**Hand-over after the customer visit: small push-pull toggle clamp**

The customer builds drilling, gluing and test plates for small parts. He wants a hand clamp whose plunger pushes straight out, parallel to the plate, and locks at both ends of its travel. He sells the plates with rows of these clamps, about 200,000 clamps a year. It is a low-priced article, so cost matters a great deal.

**Fits to**
- Three M4 screws, heads up to 8 mm, on three corners of a 15.9 mm square: two in front and one behind. The rear one is on the left, seen from behind the clamp looking towards the work.
- Plunger axis 12.7 mm above the plate.
- The customer's own M4 x 0.7 screw-in noses, which need 12 mm of full thread.
- The plate ends 12 mm behind the rear screw. Behind and below that edge, 60 mm is free.

**Must do**
- Travel at least 14 mm between the locks, with the reach adjustable by at least 6 mm.
- Hold 400 N, pushing or pulling, with no hand on it and under drilling vibration.
- Press 400 N on the work with no more than 80 N from one thumb.
- Keep the contact point within 0.5 mm of the axis at full reach.
- Leave painted and anodised work unmarked.
- Stay where it is left when half open, also on upright plates.
- Let a finger get under the closed lever.

**Limits**
- 30 mm wide, as the clamps stand side by side.
- 55 mm high when closed, because of the drill head.
- 60 g.

**Use**
Indoors, with cutting oil, flux and glue about; a few hundred strokes a shift. A worn clamp is replaced, not repaired.

---

**What the thumb and the work ask**

1. **Design load.** I take 450 N along the plunger, an eighth above the 400 N asked, in both locks. The other cases are 80 N of thumb during the last 2 mm of closing, and 80 N near the lever's end against the open stop.

**Getting 14 mm of travel behind a low axis**

2. **Crank and link.** Lever pivot A and plunger pin C both lie on the plunger axis. Lever pin B turns round A at 8.25 mm. Dead centres are then 16.5 mm apart, and about 16.4 mm is left between the locks, which covers 14 mm plus the squeeze of a soft nose. A 7 mm crank would give only 13.9 mm between the locks.

3. **Pivot position.** The link is 16 mm between centres. Fully retracted, C is 7.75 mm ahead of A, which leaves room for 3 mm of plunger tail and a 3 mm lug radius. Fully extended, the head of pin C must stay behind the plunger's guide. That puts A 30 mm behind the front face, with 0.9 mm between head and guide.

4. **How far past centre.** The push lock goes 5° past. The link's line of force then passes A by 1.1 mm, against 0.05 mm of play either way at each pivot. At the other end 5° would give only 0.35 mm, because C is so near to A. The pull lock therefore goes 11° past, for 0.8 mm.

5. **One arched link.** In the pull lock the line from B to C passes 0.8 mm from the centre of A, whose pin has a 1.7 mm radius. A straight link would hit it. Straight links outside the lever would clear the lug, but they need two pieces, must pass A's rivet head, and stand wider than the plunger that carries their pin. I use one 2 mm link in the plane of the lug, arched over it with 0.3 mm of room. The price is bending: the crown is 3.5 mm deep and 5.8 mm off the pin line, so 450 × 5.8 / (2 × 3.5² / 6) + 450 / 7 ≈ 700 MPa. The tight inner curve raises this to about 850 MPa. Soft steel would yield, so the link is C45, hardened to about 48 HRC.

**Keeping the nose on its axis**

6. **A sleeve ahead of the wall.** A bare hole in a 2 mm wall with 0.1 mm of play would let the plunger tilt by 1 in 20, or about 2.5 mm at the tip with the spindle right out. A turned sleeve gives 14.1 mm of bore, about 13 mm of it fully effective at full reach. The tilt is 0.1/13, so the tip wanders about 0.34 mm with the spindle right out. The sleeve stands forward because pin C's heads need the space behind the wall.

7. **Plunger.** It is 1/4 inch bright bar, 6.35 mm, used as drawn in a 6.45 mm bore. At 40 mm long, its nose stays 3.25 mm ahead of the sleeve when retracted, so the lock nut never strikes it. The 2.4 mm tail slot takes the link, which also stops the plunger turning. The nut therefore needs only one spanner.

**A body from one strip**

8. **Pressed, not solid.** A steel block for guide and lug, 33 × 12 × 20 mm, weighs 62 g before pocketing, which is over the limit for the whole clamp. One blank of 2 mm S355 gives foot, wall and lug. The lug's metal comes from where a fourth screw would sit, hence the L-shaped foot.

9. **Screw seats.** The inner bend ends 3 mm behind the front face. The front screws stand at 7.1 mm, which lets an 8 mm head lie flat with 0.1 mm to spare.

10. **Stops without extra pieces.** The lug's front flank leans 32° and catches the link's eye in the push lock. Its upright rear edge catches the cut end of the lever's back in the pull lock. There, 80 N at 50 mm on an arm of about 7 mm makes some 570 N on about 3 mm², under 200 MPa. None of it reaches the plunger.

**One thumb, and a lever that stays put**

11. **Lever length.** Two millimetres before the end, the plunger moves 6.5 mm per radian. A thumb at 40 mm gives 80 × 40 / 6.5 ≈ 490 N before friction.

12. **Lever angle.** The thumb plate is set 53° from the line A–B. Closed, it leans up and forward to 47.5 mm above the plate, with about 15 mm over the sleeve under its middle. Open, it hangs behind the plate's edge, 33 mm below the mounting face.

13. **Lever form.** It is a 1.5 mm S355 channel that straddles lug and link, then widens and flattens under the thumb. Its legs lean in by 1°, so the lug spreads their tips by 0.15 mm. I estimate 50 N of grip: 2 × 0.15 × 50 × 3 = 45 N mm of drag, against about 5 N mm from the weights. A separate spring or detent would add a piece for the same result.

14. **Three equal rivets.** A 3.4 mm journal steps down to a 2.9 mm tail. The tail is rolled against that shoulder, so setting doesn't squeeze the joint. Shear is 225 N / 6.6 mm² = 34 MPa.

**The end that touches the work**

15. **Spindle, nut and tip.** An M4 × 15 spindle allows 7 mm of adjustment with 4.1 mm of thread still engaged. A chloroprene tip is moulded over its hexagon head, which keys the rubber against turning. Soft PVC covers the thumb plate.

**Making 200,000 a year**

- **Base:** blanked; wall, lug and ribs raised in one stroke; holes pierced afterwards, the lug's drilled, so that they stay round and in line; zinc. It needs one thickness and a relief at the lug's root.
- **Lever:** blanked, pressed to a channel, trimmed; both legs drilled in line; zinc.
- **Link:** blanked; the eyes are drilled, as their rings are narrower than the strip is thick; hardened, zinc, baked.
- **Sleeve:** turned from S355 bar, neck, shoulder and bore in one chucking; zinc.
- **Plunger:** free-cutting steel, turned, drilled and tapped; then flatted, cross-drilled and slit; nickel.
- **Rivets and spindle:** cold headed in C10C; the spindle's thread is rolled.
- **Grip and tip:** moulded over lever and spindle.
- **Bought:** ISO 4035 M4 lock nut, 7 mm across flats.

**Putting it together**

1. Push the sleeve into the wall from the front and swage its neck behind, on a mandrel that keeps the bore.
2. Feed in the plunger from the front, drop the link into its slot, set rivet C.
3. Spring the gripped lever over the lug; set rivet A, then B through the link.
4. Run the nut onto the tipped spindle and screw it in.
5. Oil, then try both locks.

**Check against the brief**

- Screw pattern, 12.7 mm axis, M4 with 12 mm of full thread: met. An 8 mm head has only 0.1 mm to spare with its screw centred in the hole. With the screw 0.2 mm off, as the hole allows, it runs 0.1 mm onto the bend, which rises only about 0.005 mm there. A 9 mm washer touches the bend.
- Plate edge and free space: met; the foot ends 10 mm behind the rear screw, and the lever swings up to 53 mm behind the edge and hangs 33 mm below the mounting face. Away from an edge the clamp needs a riser.
- Travel 14 mm: met, 16.4 mm. Adjustment 6 mm: met, 7 mm.
- Hold 400 N both ways: to be tested. Pulling needs a screwed-in nose, as the rubber tip is made to push. I estimate about 300 MPa at the lug's root in push. In pull at 450 N, a small spot may reach 470 MPa, above yield, and leave a set of about 0.002 mm. This stays open: the lug's root must be strengthened there, and the fatigue of lug and link at a few hundred strokes a shift worked out before release.
- Vibration: both locks are past centre; to be tested.
- 400 N from 80 N: 490 N before friction; to be tested. Friction in pins and sleeve may take 90 N at most and is still to be calculated; if it takes more, the lever must grow. An overset spindle can load the linkage well beyond this at dead centre; a safe setting must be found and given to the user.
- Tip within 0.5 mm: to be tested. The guide's play gives about 0.34 mm, and the spindle's run-out adds to it, as do the tolerances of bar and bore, which must be set to keep the total within the limit.
- No marks: to be tested. At 450 N the 6.6 mm nose sees 13 MPa and is squashed flat, so it must be made broader and its squeeze worked out anew.
- Stays half open: to be tested, also after wear. I estimate 45 N mm of drag against 5 N mm of weight.
- Finger room: met, about 15 mm under the grip's middle and some 27 mm over the plunger near its end.
- Width 30 mm: met, 27 mm. Closed height 55 mm: met, 47.5 mm. Mass 60 g: met, an estimated 40 to 45 g.
- Oil, flux, glue and daily wear: to be tested. Worn rivets mean a new clamp, as the brief accepts.
- Cost: not costed.

design.py (build123d, millimetres) builds the pieces and their assembly, and ends with product, the parts list, where each made piece names the folder of its shop programs. Its other words: bodies: what moves as one, the first standing still; joins: how the copies of a body hold; joints: a tree, each at 0 in the pose drawn; after: joints that move first; holds_by: the pair that keeps a setting, or hand, or load; stops: copies that meet at the end of a range; loops: pins that close a linkage; order: each copy with the way it comes from, and how far; show: about six seconds of the product at work; stands: false if it is held, hung or bolted down; mounted: what a wall, door or bench holds; set: formed after fitting; comes_out: pulls right out; edge: stands at a table's edge; yearly: how many are made in a year; spec: the ratings, loads, sizes and flows of such a product.

FILE: design.py
"""Miniature push-pull toggle clamp: 16.5 mm stroke, 450 N, locks past centre at both ends."""
from math import acos, asin, cos, degrees, radians, sin, sqrt, tan

from build123d import *


# Linkage: pivot A on the lug, B on the lever, C in the plunger's tail
AXIS_Z, PIVOT_Y = 12.7, 30.0
STROKE, LINK_L = 16.5, 16.0
LEAN = 13
PUSH_OVER, PULL_OVER = 5, 11  # past dead centre; the pull lock needs more, as its link tilts with the crank
STOP_PLAY = 0.05  # room for burr and zinc on the lug
PIVOT_HOLE, TAIL_HOLE, PLAY, CHAMFER = 3.5, 3.0, 0.1, 0.3  # the holes take the rivets' journals and tails

# Base
BASE_T, BEND_R = 2.0, 1.0  # the tight bend leaves a flat seat for 8 mm screw heads
FOOT_L, FOOT_W, FOOT_R = 33.0, 27.0, 2.0
WING_L, WING_R = 12.5, 3.0  # the short side of the foot
RELIEF_AT, RELIEF_R = (3.5, 16.0), 1.5
MOUNT_D, MOUNT_PITCH, MOUNT_Y = 4.4, 15.9, 7.1  # clearance for M4 screws
WALL_R, LUG_R = 7.2, FOOT_L - PIVOT_Y
ROOT_Y, ROOT_Z, ROOT_R = 18.0, 6.0, 6.0  # the lug's flank sweeps forward, well ahead of the rear screw, to carry the pull
RIB_PITCH, RIB_R, RIB_DEPTH = 9.0, 1.0, 0.5

# Sleeve and plunger
SLEEVE_D, SLEEVE_L, BORE = 10.5, 11.5, 6.45
NECK_D, RIM_D, RIM_H = 8.4, 10.0, 0.6  # swaged over behind the wall
PLUNGER_D, PLUNGER_L, TAIL = round(BORE - PLAY, 2), 40.0, 3.0  # 1/4 inch bright bar
SLOT_W, SLOT_L = 2.4, 7.0  # the slot takes the link, and passes over the lug in the pull lock
FLATS_L = 5.5  # the seats under the rivet's head and roll
THREAD, PITCH = 4.0, 0.7  # ISO metric M4
THREAD_L, TAP_DRILL, DRILL_L = 13.0, 3.3, 15.0  # 12 of full thread and the tap's lead

# Link
LINK_T, EYE_R, BACK_ARC, HOLLOW_ARC = 2.0, 3.5, 13.0, 4.7
ARCH_ROOM = 0.3  # over the lug in the pull lock, so that the link never pries on the plunger

# Lever, one pressed channel: from pivot A, y runs the way of the thumb plate and z toward its hollow side
LEVER_T, LEVER_R, FOLD_R = 1.5, 3.0, 0.75
SWEEP, BACK = 53, 33  # from the thumb plate to the line A-B, and to the channel's back
BACK_DEPTH, NECK_R = 5.4, 10.0  # of the back under pivot A; where it turns into the thumb plate
FLARE, FLARE_WAY, FLARE_AT, FLARE_L, FLARE_R = 20, 66, (17.0, 9.3), 9.5, 8.0
TOE, PINCH = 1, 0.15  # the legs lean in: the lug spreads their tips by PINCH, with 50 N, while the link has 0.25 of play
PLATE_Z, PLATE_TO, PLATE_R, TAPER_FROM = 10.5, 54.5, 4.5, (6.5, 40)
LEG_FRONT, FRONT_R = [(11.5, 7.8), (18, 13.8), (26.5, 15.4), (44, 12.1)], [4, 12, 15]

# Grip, row by row: y, half width over the ridges and over the folds, heights of its back, hollow and ridges
GRIP = [(25.5, 7.0, 5.6, 8.7, 13.0, 16.2), (28, 7.3, 6.4, 9.2, 13.1, 16.2), (31, 7.5, 7.0, 9.4, 13.1, 15.8), (34, 7.6, 7.4, 9.4, 13.2, 15.3),
        (37, 7.8, 7.7, 9.3, 13.2, 14.8), (40, 7.8, 7.8, 9.3, 13.2, 14.3), (43, 7.5, 7.5, 9.3, 13.2, 13.7), (46, 7.0, 7.0, 9.3, 13.3, 13.3),
        (49, 6.4, 6.4, 9.4, 13.2, 13.2), (51.5, 5.7, 5.7, 9.4, 13.2, 13.2), (53.5, 4.6, 4.6, 9.4, 13.1, 13.1), (55, 3.3, 3.3, 9.6, 12.9, 12.9),
        (55.9, 2.0, 2.0, 10.1, 12.4, 12.4), (56.3, 0.8, 0.8, 10.7, 11.8, 11.8)]
LIP_R = 0.4

# Rivets, spindle, nut and tip
JOURNAL_D, HEAD_D, HOLLOW_D, ROLL_H = PIVOT_HOLE - PLAY, 4.5, 2.2, 0.7
HEAD_H, HEAD_RIM, HOLLOW_L, HOLLOW_POINT = 1.0, 0.4, 0.5, 0.4
SPINDLE_L, SPINDLE_AF, SPINDLE_HEAD, CROWN_D, TIP_BACK = 15.0, 6.0, 3.8, 5.0, 1.2  # the crowned head keys the rubber and backs its nose
NUT_AF, NUT_H = 7.0, 2.0  # ISO 4035 M4
TIP_D, NOSE_D, TIP_BACK_D, TIP_L, CONE_L, TIP_R = 9.8, 6.6, 7.0, 7.6, 5.9, 0.5

CRANK, KNEE = STROKE / 2, BASE_T + BEND_R
PLATE_MID, FLATS, JOURNAL_L = PLATE_Z + LEVER_T / 2, SLOT_W + 2 * LEVER_T, SLOT_W + LEVER_T
LEVER_B = Vector(CRANK, 0).rotate(Axis.Z, SWEEP)
B_Y, B_Z = PIVOT_Y + CRANK * sin(radians(LEAN)), AXIS_Z + CRANK * cos(radians(LEAN))
C_Y = B_Y - sqrt(LINK_L**2 - (B_Z - AXIS_Z) ** 2)
NOSE_Y = C_Y + TAIL - PLUNGER_L
SPINDLE_Y = NOSE_Y - NUT_H - PITCH - TIP_BACK  # the nut has one turn of room
LUG_SLOPE = acos((LUG_R + EYE_R + STOP_PLAY) / CRANK) - radians(PUSH_OVER)  # this flank is the stop of the push lock
LUG_ROOT, LUG_FLANK = (BASE_T / 2 + BEND_R, ROOT_Y), (PIVOT_Y - LUG_R / cos(LUG_SLOPE) - (AXIS_Z - ROOT_Z) * tan(LUG_SLOPE), ROOT_Z)
MOUNTS = [(-MOUNT_PITCH / 2, MOUNT_Y), (MOUNT_PITCH / 2, MOUNT_Y), (MOUNT_PITCH / 2, MOUNT_Y + MOUNT_PITCH)]
RIBS = [Location((x, KNEE, KNEE), (45, 0, 0)) * Pos(0, RIB_DEPTH - RIB_R - KNEE) for x in (-RIB_PITCH / 2, RIB_PITCH / 2)]
CHEEKS = [(-1, PIVOT_HOLE), (1, TAIL_HOLE)]  # a fork's left cheek takes the rivet's journal, its right one the tail
LOW = (Align.CENTER, Align.CENTER, Align.MIN)

# The legs' flare: x up the leg, y outward, z along the bend
FLARE_PLANE = Plane((0, *FLARE_AT), Vector(0, 1, 0).rotate(Axis.X, FLARE_WAY), Vector(0, 0, -1).rotate(Axis.X, FLARE_WAY))


def fork(y, z):
    """The gap between the legs, short of their flare."""
    return BASE_T - PINCH + 2 * tan(radians(TOE)) * (LUG_R + Vector(0, y, z).dot(FLARE_PLANE.x_dir))


def tangent(point, centre, radius, side):
    """Where a line from the point touches the circle."""
    ray = Vector(point) - Vector(centre)
    return Vector(centre) + ray.normalized().rotate(Axis.Z, side * degrees(acos(radius / ray.length))) * radius


def centre_below(p, from_p, q, from_q):
    """The point under the line p-q at these two distances."""
    span = (q - p).length
    return p + (q - p).normalized().rotate(Axis.Z, -degrees(acos((from_p**2 + span**2 - from_q**2) / (2 * from_p * span)))) * from_p


def make_base():
    half, root_x = FOOT_W / 2, LUG_ROOT[0]
    with BuildPart() as base:
        with BuildSketch() as foot:
            with BuildLine():
                a, b = tangent(LUG_ROOT, RELIEF_AT, RELIEF_R, -1), tangent((-half, WING_L), RELIEF_AT, RELIEF_R, 1)
                Polyline(b, (-half, WING_L), (-half, KNEE), (half, KNEE), (half, FOOT_L), (root_x, FOOT_L), LUG_ROOT, a)
                ThreePointArc(a, Vector(RELIEF_AT) + (RELIEF_R, 0), b)
            make_face()
            fillet(foot.vertices().sort_by_distance((half, FOOT_L))[0], FOOT_R)
            fillet(foot.vertices().sort_by_distance((-half, WING_L))[0], WING_R)
        extrude(amount=BASE_T, dir=(0, 0, 1))
        revolve(base.faces().sort_by(Axis.Y)[0], Axis((0, KNEE, KNEE), (-1, 0, 0)), 90)
        revolve(base.faces().sort_by_distance((root_x, PIVOT_Y, BASE_T / 2))[0], Axis((root_x, 0, KNEE), (0, 1, 0)), 90)
        with BuildSketch(Plane.XZ):  # front wall
            with BuildLine():
                top = tangent((half, KNEE), (0, AXIS_Z), WALL_R, 1)
                flanks = Polyline((-top.X, top.Y), (-half, KNEE), (half, KNEE), top)
                RadiusArc(flanks @ 0, flanks @ 1, WALL_R)
            make_face()
            with Locations((0, AXIS_Z)):
                Circle(NECK_D / 2, mode=Mode.SUBTRACT)
        extrude(amount=BASE_T, dir=(0, 1, 0))
        with BuildSketch(Plane.YZ):  # lug
            with BuildLine():
                pivot = Vector(PIVOT_Y, AXIS_Z)
                flank = FilletPolyline(tangent(LUG_FLANK, pivot, LUG_R, -1), LUG_FLANK, (ROOT_Y, KNEE), radius=ROOT_R)
                rear = Polyline(flank @ 1, (FOOT_L, KNEE), (FOOT_L, AXIS_Z))
                RadiusArc(rear @ 1, flank @ 0, -LUG_R)
            make_face()
            with Locations(pivot):
                Circle(PIVOT_HOLE / 2, mode=Mode.SUBTRACT)
        extrude(amount=BASE_T / 2, both=True)
        with Locations(*MOUNTS):
            Hole(MOUNT_D / 2, BASE_T)
        with BuildPart():  # two ribs, pressed in across the bend
            with Locations(*RIBS):
                Cylinder(RIB_R + BASE_T, 2 * KNEE)
            with Locations((0, BASE_T * 0.75, BASE_T * 0.75)):
                Box(FOOT_W, KNEE, KNEE, align=(Align.CENTER, Align.MIN, Align.MIN), mode=Mode.INTERSECT)
        with Locations(*RIBS):
            Cylinder(RIB_R, 2 * KNEE, mode=Mode.SUBTRACT)
    return base.part


def make_sleeve():
    """z = 0 is the shoulder that bears on the wall."""
    with BuildPart() as sleeve:
        Cylinder(SLEEVE_D / 2, SLEEVE_L, align=LOW)
        with Locations((0, 0, -BASE_T)):
            Cylinder(NECK_D / 2, BASE_T, align=LOW)
        with Locations((0, 0, -BASE_T - RIM_H)):
            Cylinder(RIM_D / 2, RIM_H, align=LOW)
        Hole(BORE / 2)
        chamfer(sleeve.edges().group_by(Axis.Z)[-1], CHAMFER)
    return sleeve.part


def make_plunger():
    """z = 0 is the nose; the slotted tail points to -z."""
    with BuildPart() as plunger:
        with Locations((0, 0, -PLUNGER_L)):
            Cylinder(PLUNGER_D / 2, PLUNGER_L, align=LOW)
        chamfer(plunger.edges().filter_by(GeomType.CIRCLE), CHAMFER)
        with BuildSketch(Plane.XZ):  # blind M4 thread
            Polygon((0, 0), (0, -DRILL_L - 0.3 * TAP_DRILL), (TAP_DRILL / 2, -DRILL_L), (TAP_DRILL / 2, -THREAD_L), (THREAD / 2, -THREAD_L), (THREAD / 2, 0), align=None)
        revolve(axis=Axis.Z, mode=Mode.SUBTRACT)
        with Locations((0, 0, -PLUNGER_L)):
            Box(SLOT_W, 2 * PLUNGER_D, SLOT_L, align=LOW, mode=Mode.SUBTRACT)
        with Locations(*[(hand * (FLATS + PLUNGER_D) / 2, 0, -PLUNGER_L) for hand in (-1, 1)]):
            Box(PLUNGER_D, PLUNGER_D, FLATS_L, align=LOW, mode=Mode.SUBTRACT)
        for hand, hole in CHEEKS:
            with BuildSketch(Plane.YZ.shift_origin((0, 0, TAIL - PLUNGER_L))):
                Circle(hole / 2)
            extrude(amount=hand * FLATS, mode=Mode.SUBTRACT)
    return plunger.part


def make_link():
    """C at the origin, B on x. Eye B lands on the lug's flank in the push lock; the arch spans the lug in the pull lock."""
    c, b = Vector(0, 0), Vector(LINK_L, 0)
    crank = Vector(CRANK, 0).rotate(Axis.Z, -PULL_OVER)
    lug = b - crank.rotate(Axis.Z, degrees(asin(-crank.Y / LINK_L)))
    hollow = centre_below(lug, HOLLOW_ARC - LUG_R - ARCH_ROOM, b, HOLLOW_ARC + EYE_R)
    small_eye = hollow.length - HOLLOW_ARC
    back = centre_below(c, BACK_ARC - small_eye, b, BACK_ARC - EYE_R)
    with BuildPart() as link:
        with BuildSketch():
            with BuildLine():
                top = RadiusArc(*[back + (eye - back).normalized() * BACK_ARC for eye in (c, b)], BACK_ARC)
                arch = RadiusArc(*[hollow + (eye - hollow).normalized() * HOLLOW_ARC for eye in (c, b)], HOLLOW_ARC)
                ThreePointArc(top @ 0, c - (0, small_eye), arch @ 0)  # the eyes
                ThreePointArc(top @ 1, b - (0, EYE_R), arch @ 1)
            make_face()
            with Locations(c, b):
                Circle(PIVOT_HOLE / 2, mode=Mode.SUBTRACT)
        extrude(amount=LINK_T / 2, both=True)
    return link.part


def trough(inset):
    """The channel that the lever is pressed to: the die at inset 0, the punch at one thickness."""
    reach, half = PLATE_TO + 5, fork(*FLARE_AT) / 2 + LEVER_T - inset
    back = Axis(Vector(0, 0, inset - BACK_DEPTH).rotate(Axis.X, BACK), Vector(0, 1, 0).rotate(Axis.X, BACK))
    start, neck = back.intersect(Plane.XZ.offset(2 * LEVER_R)), back.intersect(Plane.XY.offset(PLATE_Z + inset))
    with BuildPart() as channel:
        with BuildSketch(Plane.YZ):
            with BuildLine():
                floor = FilletPolyline((start.Y, start.Z), (neck.Y, neck.Z), (reach, neck.Z), radius=NECK_R + inset)
                Polyline(floor @ 1, (reach, 2 * PLATE_Z), (start.Y, 2 * PLATE_Z), floor @ 0)
            make_face()
        extrude(amount=reach, both=True)
        with BuildSketch(FLARE_PLANE):
            with BuildLine():
                knee, wide = inset * tan(radians(FLARE / 2)), half + FLARE_L * tan(radians(FLARE))
                wall = FilletPolyline((-reach / 2, half - reach / 2 * tan(radians(TOE))), (knee, half), (knee + FLARE_L, wide), (reach, wide + reach * tan(radians(TOE))), radius=[FLARE_R + inset, FLARE_R - inset])
                Polyline(wall @ 1, (reach, 0), (-reach / 2, 0), wall @ 0)
            make_face()
            mirror(about=Plane.XZ)
        extrude(amount=reach, both=True, mode=Mode.INTERSECT)
        folds = [e for e in channel.edges() if abs(e.center().X) > PLAY and floor.distance_to((e.position_at(0.5).Y, e.position_at(0.5).Z)) < PLAY]
        fillet(folds, FOLD_R + LEVER_T - inset)
    return channel.part


def lever_side():
    """The channel's outline from the side. The cut end of its back lands flat on the lug's rear edge in the pull lock."""
    eye, way = Vector(0, -LEVER_R).rotate(Axis.Z, BACK), Vector(1, 0).rotate(Axis.Z, BACK)
    stop = [Vector(LUG_R + STOP_PLAY, -z).rotate(Axis.Z, SWEEP + PULL_OVER) for z in (0, AXIS_Z)]
    with BuildSketch(Plane.YZ) as side:
        with BuildLine():
            front = FilletPolyline(tangent(LEG_FRONT[0], LEVER_B, LEVER_R, 1), *LEG_FRONT, radius=FRONT_R)
            Polyline(front @ 1, (PLATE_TO + 1, LEG_FRONT[-1][1]), (PLATE_TO + 1, 0), stop[1])
            FilletPolyline(stop[1], Axis(eye, way).intersect(Axis(stop[0], stop[1] - stop[0])), eye, radius=FOLD_R)
            eye_a = TangentArc(eye, Vector(LEVER_R, 0).rotate(Axis.Z, SWEEP + 60), tangent=-way)
            waist = TangentArc(eye_a @ 1, LEVER_B + Vector(LEVER_R, 0).rotate(Axis.Z, SWEEP + 120), tangent=eye_a % 1)
            TangentArc(waist @ 1, front @ 0, tangent=waist % 1)
        make_face()
    return side.sketch


def lever_plan():
    """The taper and round end of the thumb plate"""
    with BuildSketch() as plan:
        with BuildLine():
            edge = Polyline((0, PLATE_TO), (0, -2 * LEVER_R), (TAPER_FROM[0], -2 * LEVER_R), TAPER_FROM, tangent(TAPER_FROM, (0, PLATE_TO - PLATE_R), PLATE_R, 1))
            RadiusArc(edge @ 1, edge @ 0, -PLATE_R)
        make_face()
        mirror(about=Plane.YZ)
    return plan.sketch


def make_lever():
    """A channel that widens and flattens into the thumb plate; its flanges run out under the thumb."""
    die, punch, outlines = trough(0), trough(LEVER_T), [lever_side(), lever_plan()]
    with BuildPart() as lever:
        add(die)
        add(punch, mode=Mode.SUBTRACT)
        for outline in outlines:
            extrude(outline, PLATE_TO, both=True, mode=Mode.INTERSECT)
        for hand, hole in CHEEKS:
            with BuildSketch(Plane.YZ):
                with Locations((0, 0), LEVER_B):
                    Circle(hole / 2)
            extrude(amount=hand * FLATS, mode=Mode.SUBTRACT)
    return lever.part


def grip_section(half, fold, back, hollow, ridge):
    """A flat oval whose sides rise into ridges over the channel's flanges."""
    thick, rise = hollow - back, ridge - hollow
    right = [(0.55 * fold, back), (0.9 * fold, back + 0.2 * thick), (half, back + thick / 2 + 0.95 * rise),
             (0.9 * half - 0.05 * rise, ridge - 0.16 * thick + 0.18 * rise), (0.56 * half, ridge - 0.12 * rise), (0.33 * half, hollow + 0.2 * rise)]
    points = [(0, back), *right, (0, hollow), *[(-x, z) for x, z in reversed(right)], (0, back)]
    return Edge.make_spline(points, [(right[0][0], 0)] * 2, parameters=list(range(len(points))), scale=False)


def grip_body():
    with BuildPart() as body:
        for y, *sizes in GRIP:
            with BuildSketch(Plane.XZ.offset(-y)):
                make_face(grip_section(*sizes))
        loft()
        fillet(body.faces().sort_by(Axis.Y)[0].edges(), LIP_R)
    return body.part


def make_grip():
    body, lever = grip_body(), make_lever()
    with BuildPart() as grip:
        add(body)
        add(lever, mode=Mode.SUBTRACT)
    return grip.part


def make_rivet():
    """Semi-tubular, as set. z = 0 is the shoulder: the tail is rolled over one cheek against it, so that setting squeezes no joint."""
    journal, tail, head, hollow = JOURNAL_D / 2, (TAIL_HOLE - PLAY) / 2, HEAD_D / 2, HOLLOW_D / 2
    floor, crown, wall, middle = LEVER_T - HOLLOW_L, -JOURNAL_L - HEAD_H, tail - hollow, (head + hollow) / 2
    with BuildPart() as rivet:
        with BuildSketch(Plane.XZ):
            with BuildLine():
                Polyline((hollow, LEVER_T), (hollow, floor), (0, floor - HOLLOW_POINT), (0, crown))
                dome = TangentArc((0, crown), (head, -JOURNAL_L - HEAD_RIM), tangent=(1, 0))
                Polyline(dome @ 1, (head, -JOURNAL_L), (journal, -JOURNAL_L), (journal, 0), (tail, 0), (tail, LEVER_T))
                curl = ThreePointArc((tail, LEVER_T), (middle, LEVER_T + ROLL_H - wall), (head - wall, LEVER_T))
                Line(curl @ 1, (head, LEVER_T))
                ThreePointArc((head, LEVER_T), (middle, LEVER_T + ROLL_H), (hollow, LEVER_T))
            make_face()
        revolve(axis=Axis.Z)
    return rivet.part


def make_spindle():
    """z = 0 is the underside of the head."""
    with BuildPart() as spindle:
        with Locations((0, 0, -SPINDLE_L)):
            Cylinder(THREAD / 2, SPINDLE_L, align=LOW)
        chamfer(spindle.edges().sort_by(Axis.Z)[0], CHAMFER)
        with BuildSketch():
            RegularPolygon(SPINDLE_AF / 2, 6, major_radius=False)
        extrude(amount=SPINDLE_HEAD)
        with BuildSketch(Plane.XZ):
            Polygon((CROWN_D / 2, SPINDLE_HEAD), (CROWN_D / 2 + SPINDLE_HEAD, 0), (CROWN_D / 2 + SPINDLE_HEAD, SPINDLE_HEAD), align=None)
        revolve(axis=Axis.Z, mode=Mode.SUBTRACT)
    return spindle.part


def make_tip():
    """A blunt rubber cone round the spindle's head."""
    spindle, nose = make_spindle(), TIP_L - TIP_BACK
    with BuildPart() as tip:
        with BuildSketch(Plane.XZ):
            with BuildLine():
                skin = FilletPolyline((0, -TIP_BACK), (TIP_BACK_D / 2, -TIP_BACK), (TIP_D / 2, nose - CONE_L), (NOSE_D / 2, nose), (0, nose), radius=TIP_R)
                Line(skin @ 1, skin @ 0)
            make_face()
        revolve(axis=Axis.Z)
        add(spindle, mode=Mode.SUBTRACT)
    return tip.part


def make_lock_nut():
    with BuildPart() as nut:
        with BuildSketch():
            RegularPolygon(NUT_AF / 2, 6, major_radius=False)
            Circle(THREAD / 2, mode=Mode.SUBTRACT)
        extrude(amount=NUT_H)
        with BuildSketch(Plane.XZ):  # the corners are chamfered
            Polygon((0, 0), (NUT_AF / 2, 0), (NUT_AF / 2 + NUT_H * 2 / 3, NUT_H / 2), (NUT_AF / 2, NUT_H), (0, NUT_H), align=None)
        revolve(axis=Axis.Z, mode=Mode.INTERSECT)
    return nut.part


def on_axis(y):
    return Location((0, y, AXIS_Z), (90, 0, 0))


if __name__ == "__main__":
    lever = Location((0, PIVOT_Y, AXIS_Z), (90 - LEAN - SWEEP, 0, 0))
    link = Location(Plane((0, C_Y, AXIS_Z), (0, B_Y - C_Y, B_Z - AXIS_Z), (1, 0, 0)))
    rivet = make_rivet()
    assembly = Compound(children=[
        Location() * make_base(),  # Base-1
        on_axis(0) * make_sleeve(),  # Sleeve-1
        on_axis(NOSE_Y) * make_plunger(),  # Plunger-1
        link * make_link(),  # Link-1
        lever * make_lever(),  # Lever-1
        lever * make_grip(),  # Grip-1
        Location((fork(0, 0) / 2, PIVOT_Y, AXIS_Z), (0, 90, 0)) * rivet,  # Rivet-1
        Location((fork(LEVER_B.X, LEVER_B.Y) / 2, B_Y, B_Z), (0, 90, 0)) * rivet,  # Rivet-2
        Location((SLOT_W / 2, C_Y, AXIS_Z), (0, 90, 0)) * rivet,  # Rivet-3
        on_axis(SPINDLE_Y) * make_spindle(),  # Spindle-1
        on_axis(SPINDLE_Y) * make_tip(),  # Tip-1
        on_axis(NOSE_Y) * make_lock_nut(),  # Lock nut-1
    ])

PUSH, PULL = 90 + LEAN + PUSH_OVER, LEAN - 90 - PULL_OVER  # the lever's two locks
MID_STROKE = C_Y - PIVOT_Y + LINK_L
UNSCREW = 360 * SPINDLE_L / PITCH  # right out of the plunger
ADJUST = 7.0  # the nut follows the spindle out so far, which leaves one diameter of thread in the plunger

product = {
    "name": "Push-pull toggle clamp",
    "yearly": 200000,
    "pieces": {
        # Base and lever are S355MC, the hot-rolled low-carbon strip that takes these tight bends
        "Base": {"folder": "base", "material": "structural steel S355", "finish": "zinc steel"},
        "Sleeve": {"folder": "sleeve", "material": "structural steel S355", "finish": "zinc steel", "set": True},
        "Plunger": {"folder": "plunger", "material": "free-cutting steel 11SMnPb30", "finish": "nickel",
                    "threads": [{"male": False, "d": THREAD, "pitch": PITCH, "from": [0, 0, 0], "to": [0, 0, -THREAD_L]}]},
        "Link": {"folder": "link", "material": "steel C45", "finish": "zinc steel"},  # hardened, as the arch carries the load in bending
        "Lever": {"folder": "lever", "material": "structural steel S355", "finish": "zinc steel"},
        "Grip": {"folder": "grip", "material": "PVC", "finish": "#c0181e plastic"},  # plasticised and soft
        "Rivet": {"folder": "rivet", "material": "cold-heading steel C10C", "finish": "nickel", "set": True},
        "Spindle": {"folder": "spindle", "material": "cold-heading steel C10C", "finish": "zinc steel",
                    "threads": [{"male": True, "d": THREAD, "pitch": PITCH, "from": [0, 0, -SPINDLE_L], "to": [0, 0, -TIP_BACK]}]},
        "Tip": {"folder": "tip", "material": "rubber CR", "finish": "black rubber"},  # 85 Shore A
        "Lock nut": {"bought": "ISO4035 M4", "finish": "zinc steel"},
    },
    "bodies": {
        "frame": ["Base-1", "Sleeve-1"],
        "lever": ["Lever-1", "Grip-1", "Rivet-1", "Rivet-2"],
        "link": ["Link-1"],
        "plunger": ["Plunger-1", "Rivet-3"],
        "spindle": ["Spindle-1", "Tip-1"],
        "nut": ["Lock nut-1"],
    },
    "joins": [
        ["Sleeve-1", "Base-1", "stake"],  # swaged, with a mandrel in the bore
        ["Grip-1", "Lever-1", "overmould"],
        ["Rivet-1", "Lever-1", "stake"],
        ["Rivet-2", "Lever-1", "stake"],
        ["Rivet-3", "Plunger-1", "stake"],
        ["Tip-1", "Spindle-1", "overmould"],
    ],
    "joints": [
        # Between the locks the lever stays where it is left: the tips of its legs, drawn as formed, spring on the lug
        {"name": "lever", "type": "hinge", "on": "frame", "moves": "lever", "at": [0, PIVOT_Y, AXIS_Z], "axis": [1, 0, 0], "range": [PULL, PUSH], "holds_by": ["Lever-1", "Base-1"]},
        {"name": "link", "type": "hinge", "on": "lever", "moves": "link", "at": [0, B_Y, B_Z], "axis": [1, 0, 0]},
        {"name": "plunger", "type": "slide", "on": "frame", "moves": "plunger", "at": [0, 0, AXIS_Z], "axis": [0, -1, 0], "range": [MID_STROKE - CRANK, MID_STROKE + CRANK]},
        {"name": "spindle", "type": "screw", "on": "plunger", "moves": "spindle", "at": [0, NOSE_Y, AXIS_Z], "axis": [0, -1, 0], "pitch": PITCH,
         "range": [-360, UNSCREW], "after": {"lock nut": 360}, "comes_out": True, "holds_by": ["Lock nut-1", "Plunger-1"]},
        {"name": "lock nut", "type": "screw", "on": "spindle", "moves": "nut", "at": [0, NOSE_Y, AXIS_Z], "axis": [0, -1, 0], "pitch": PITCH,
         "range": [-360 * ADJUST / PITCH, 360], "after": {"spindle": 360 * ADJUST / PITCH}},
    ],
    "loops": [{"between": ["link", "plunger"], "at": [0, C_Y, AXIS_Z], "axis": [1, 0, 0]}],
    "stops": [{"joint": "lever", "at": PUSH, "between": ["Link-1", "Base-1"]}, {"joint": "lever", "at": PULL, "between": ["Lever-1", "Base-1"]}],
    "order": [
        {"put": ["Base-1"]},
        {"put": ["Sleeve-1"], "from": [0, -1, 0], "travel": 10},
        {"put": ["Plunger-1"], "from": [0, -1, 0], "travel": 40},
        {"put": ["Link-1"], "from": [0, 0, 1], "travel": 20},
        {"put": ["Rivet-3"], "from": [-1, 0, 0], "travel": 20},
        {"group": "handle", "steps": [
            {"put": ["Lever-1"]},
            {"put": ["Grip-1"], "from": [0, 1, 0], "travel": 40}]},  # moulded in place, not pushed on
        {"put": ["@handle"], "from": [0, 1, 0], "travel": 20},
        {"put": ["Rivet-1", "Rivet-2"], "from": [-1, 0, 0], "travel": 20},
        {"group": "pad", "steps": [
            {"put": ["Spindle-1"]},
            {"put": ["Tip-1"], "from": [0, -1, 0], "travel": 10},  # moulded in place, not pushed on
            {"put": ["Lock nut-1"], "from": [0, 1, 0], "travel": 20}]},
        {"put": ["@pad"], "from": [0, -1, 0], "travel": 20},
    ],
    "show": [
        {"move": {"lever": PUSH}, "seconds": 1.5},
        {"move": {"lever": PUSH}, "seconds": 0.5},
        {"move": {"lever": PULL}, "seconds": 2.2},
        {"move": {"lever": PULL}, "seconds": 0.5},
        {"move": {"lever": 0}, "seconds": 1.3},
    ],
    "stands": False,
    "mounted": ["Base-1"],
    "edge": [0, 1, FOOT_L],  # in the pull lock the lever hangs over the fixture's edge
    "spec": {
        "mates": [["Plunger-1", "M4"], ["Base-1", "holes 15.9"]],  # three corners of the square
        "work": [{"drive": "lever", "by": "hand", "out": "plunger", "travel": STROKE, "newtons": 450}],  # this force in the last 2 mm of the push only
        # The 450 N are held in the push and the pull lock, not at mid-stroke
        "loads": [{"on": "Tip-1", "newtons": 450, "way": [0, 1, 0]}, {"on": "Plunger-1", "newtons": 450, "way": [0, -1, 0]}, {"joint": "lever", "newtons": 80}],
        "size": [FOOT_W, None, None],
        "grams": 40,
    },
}
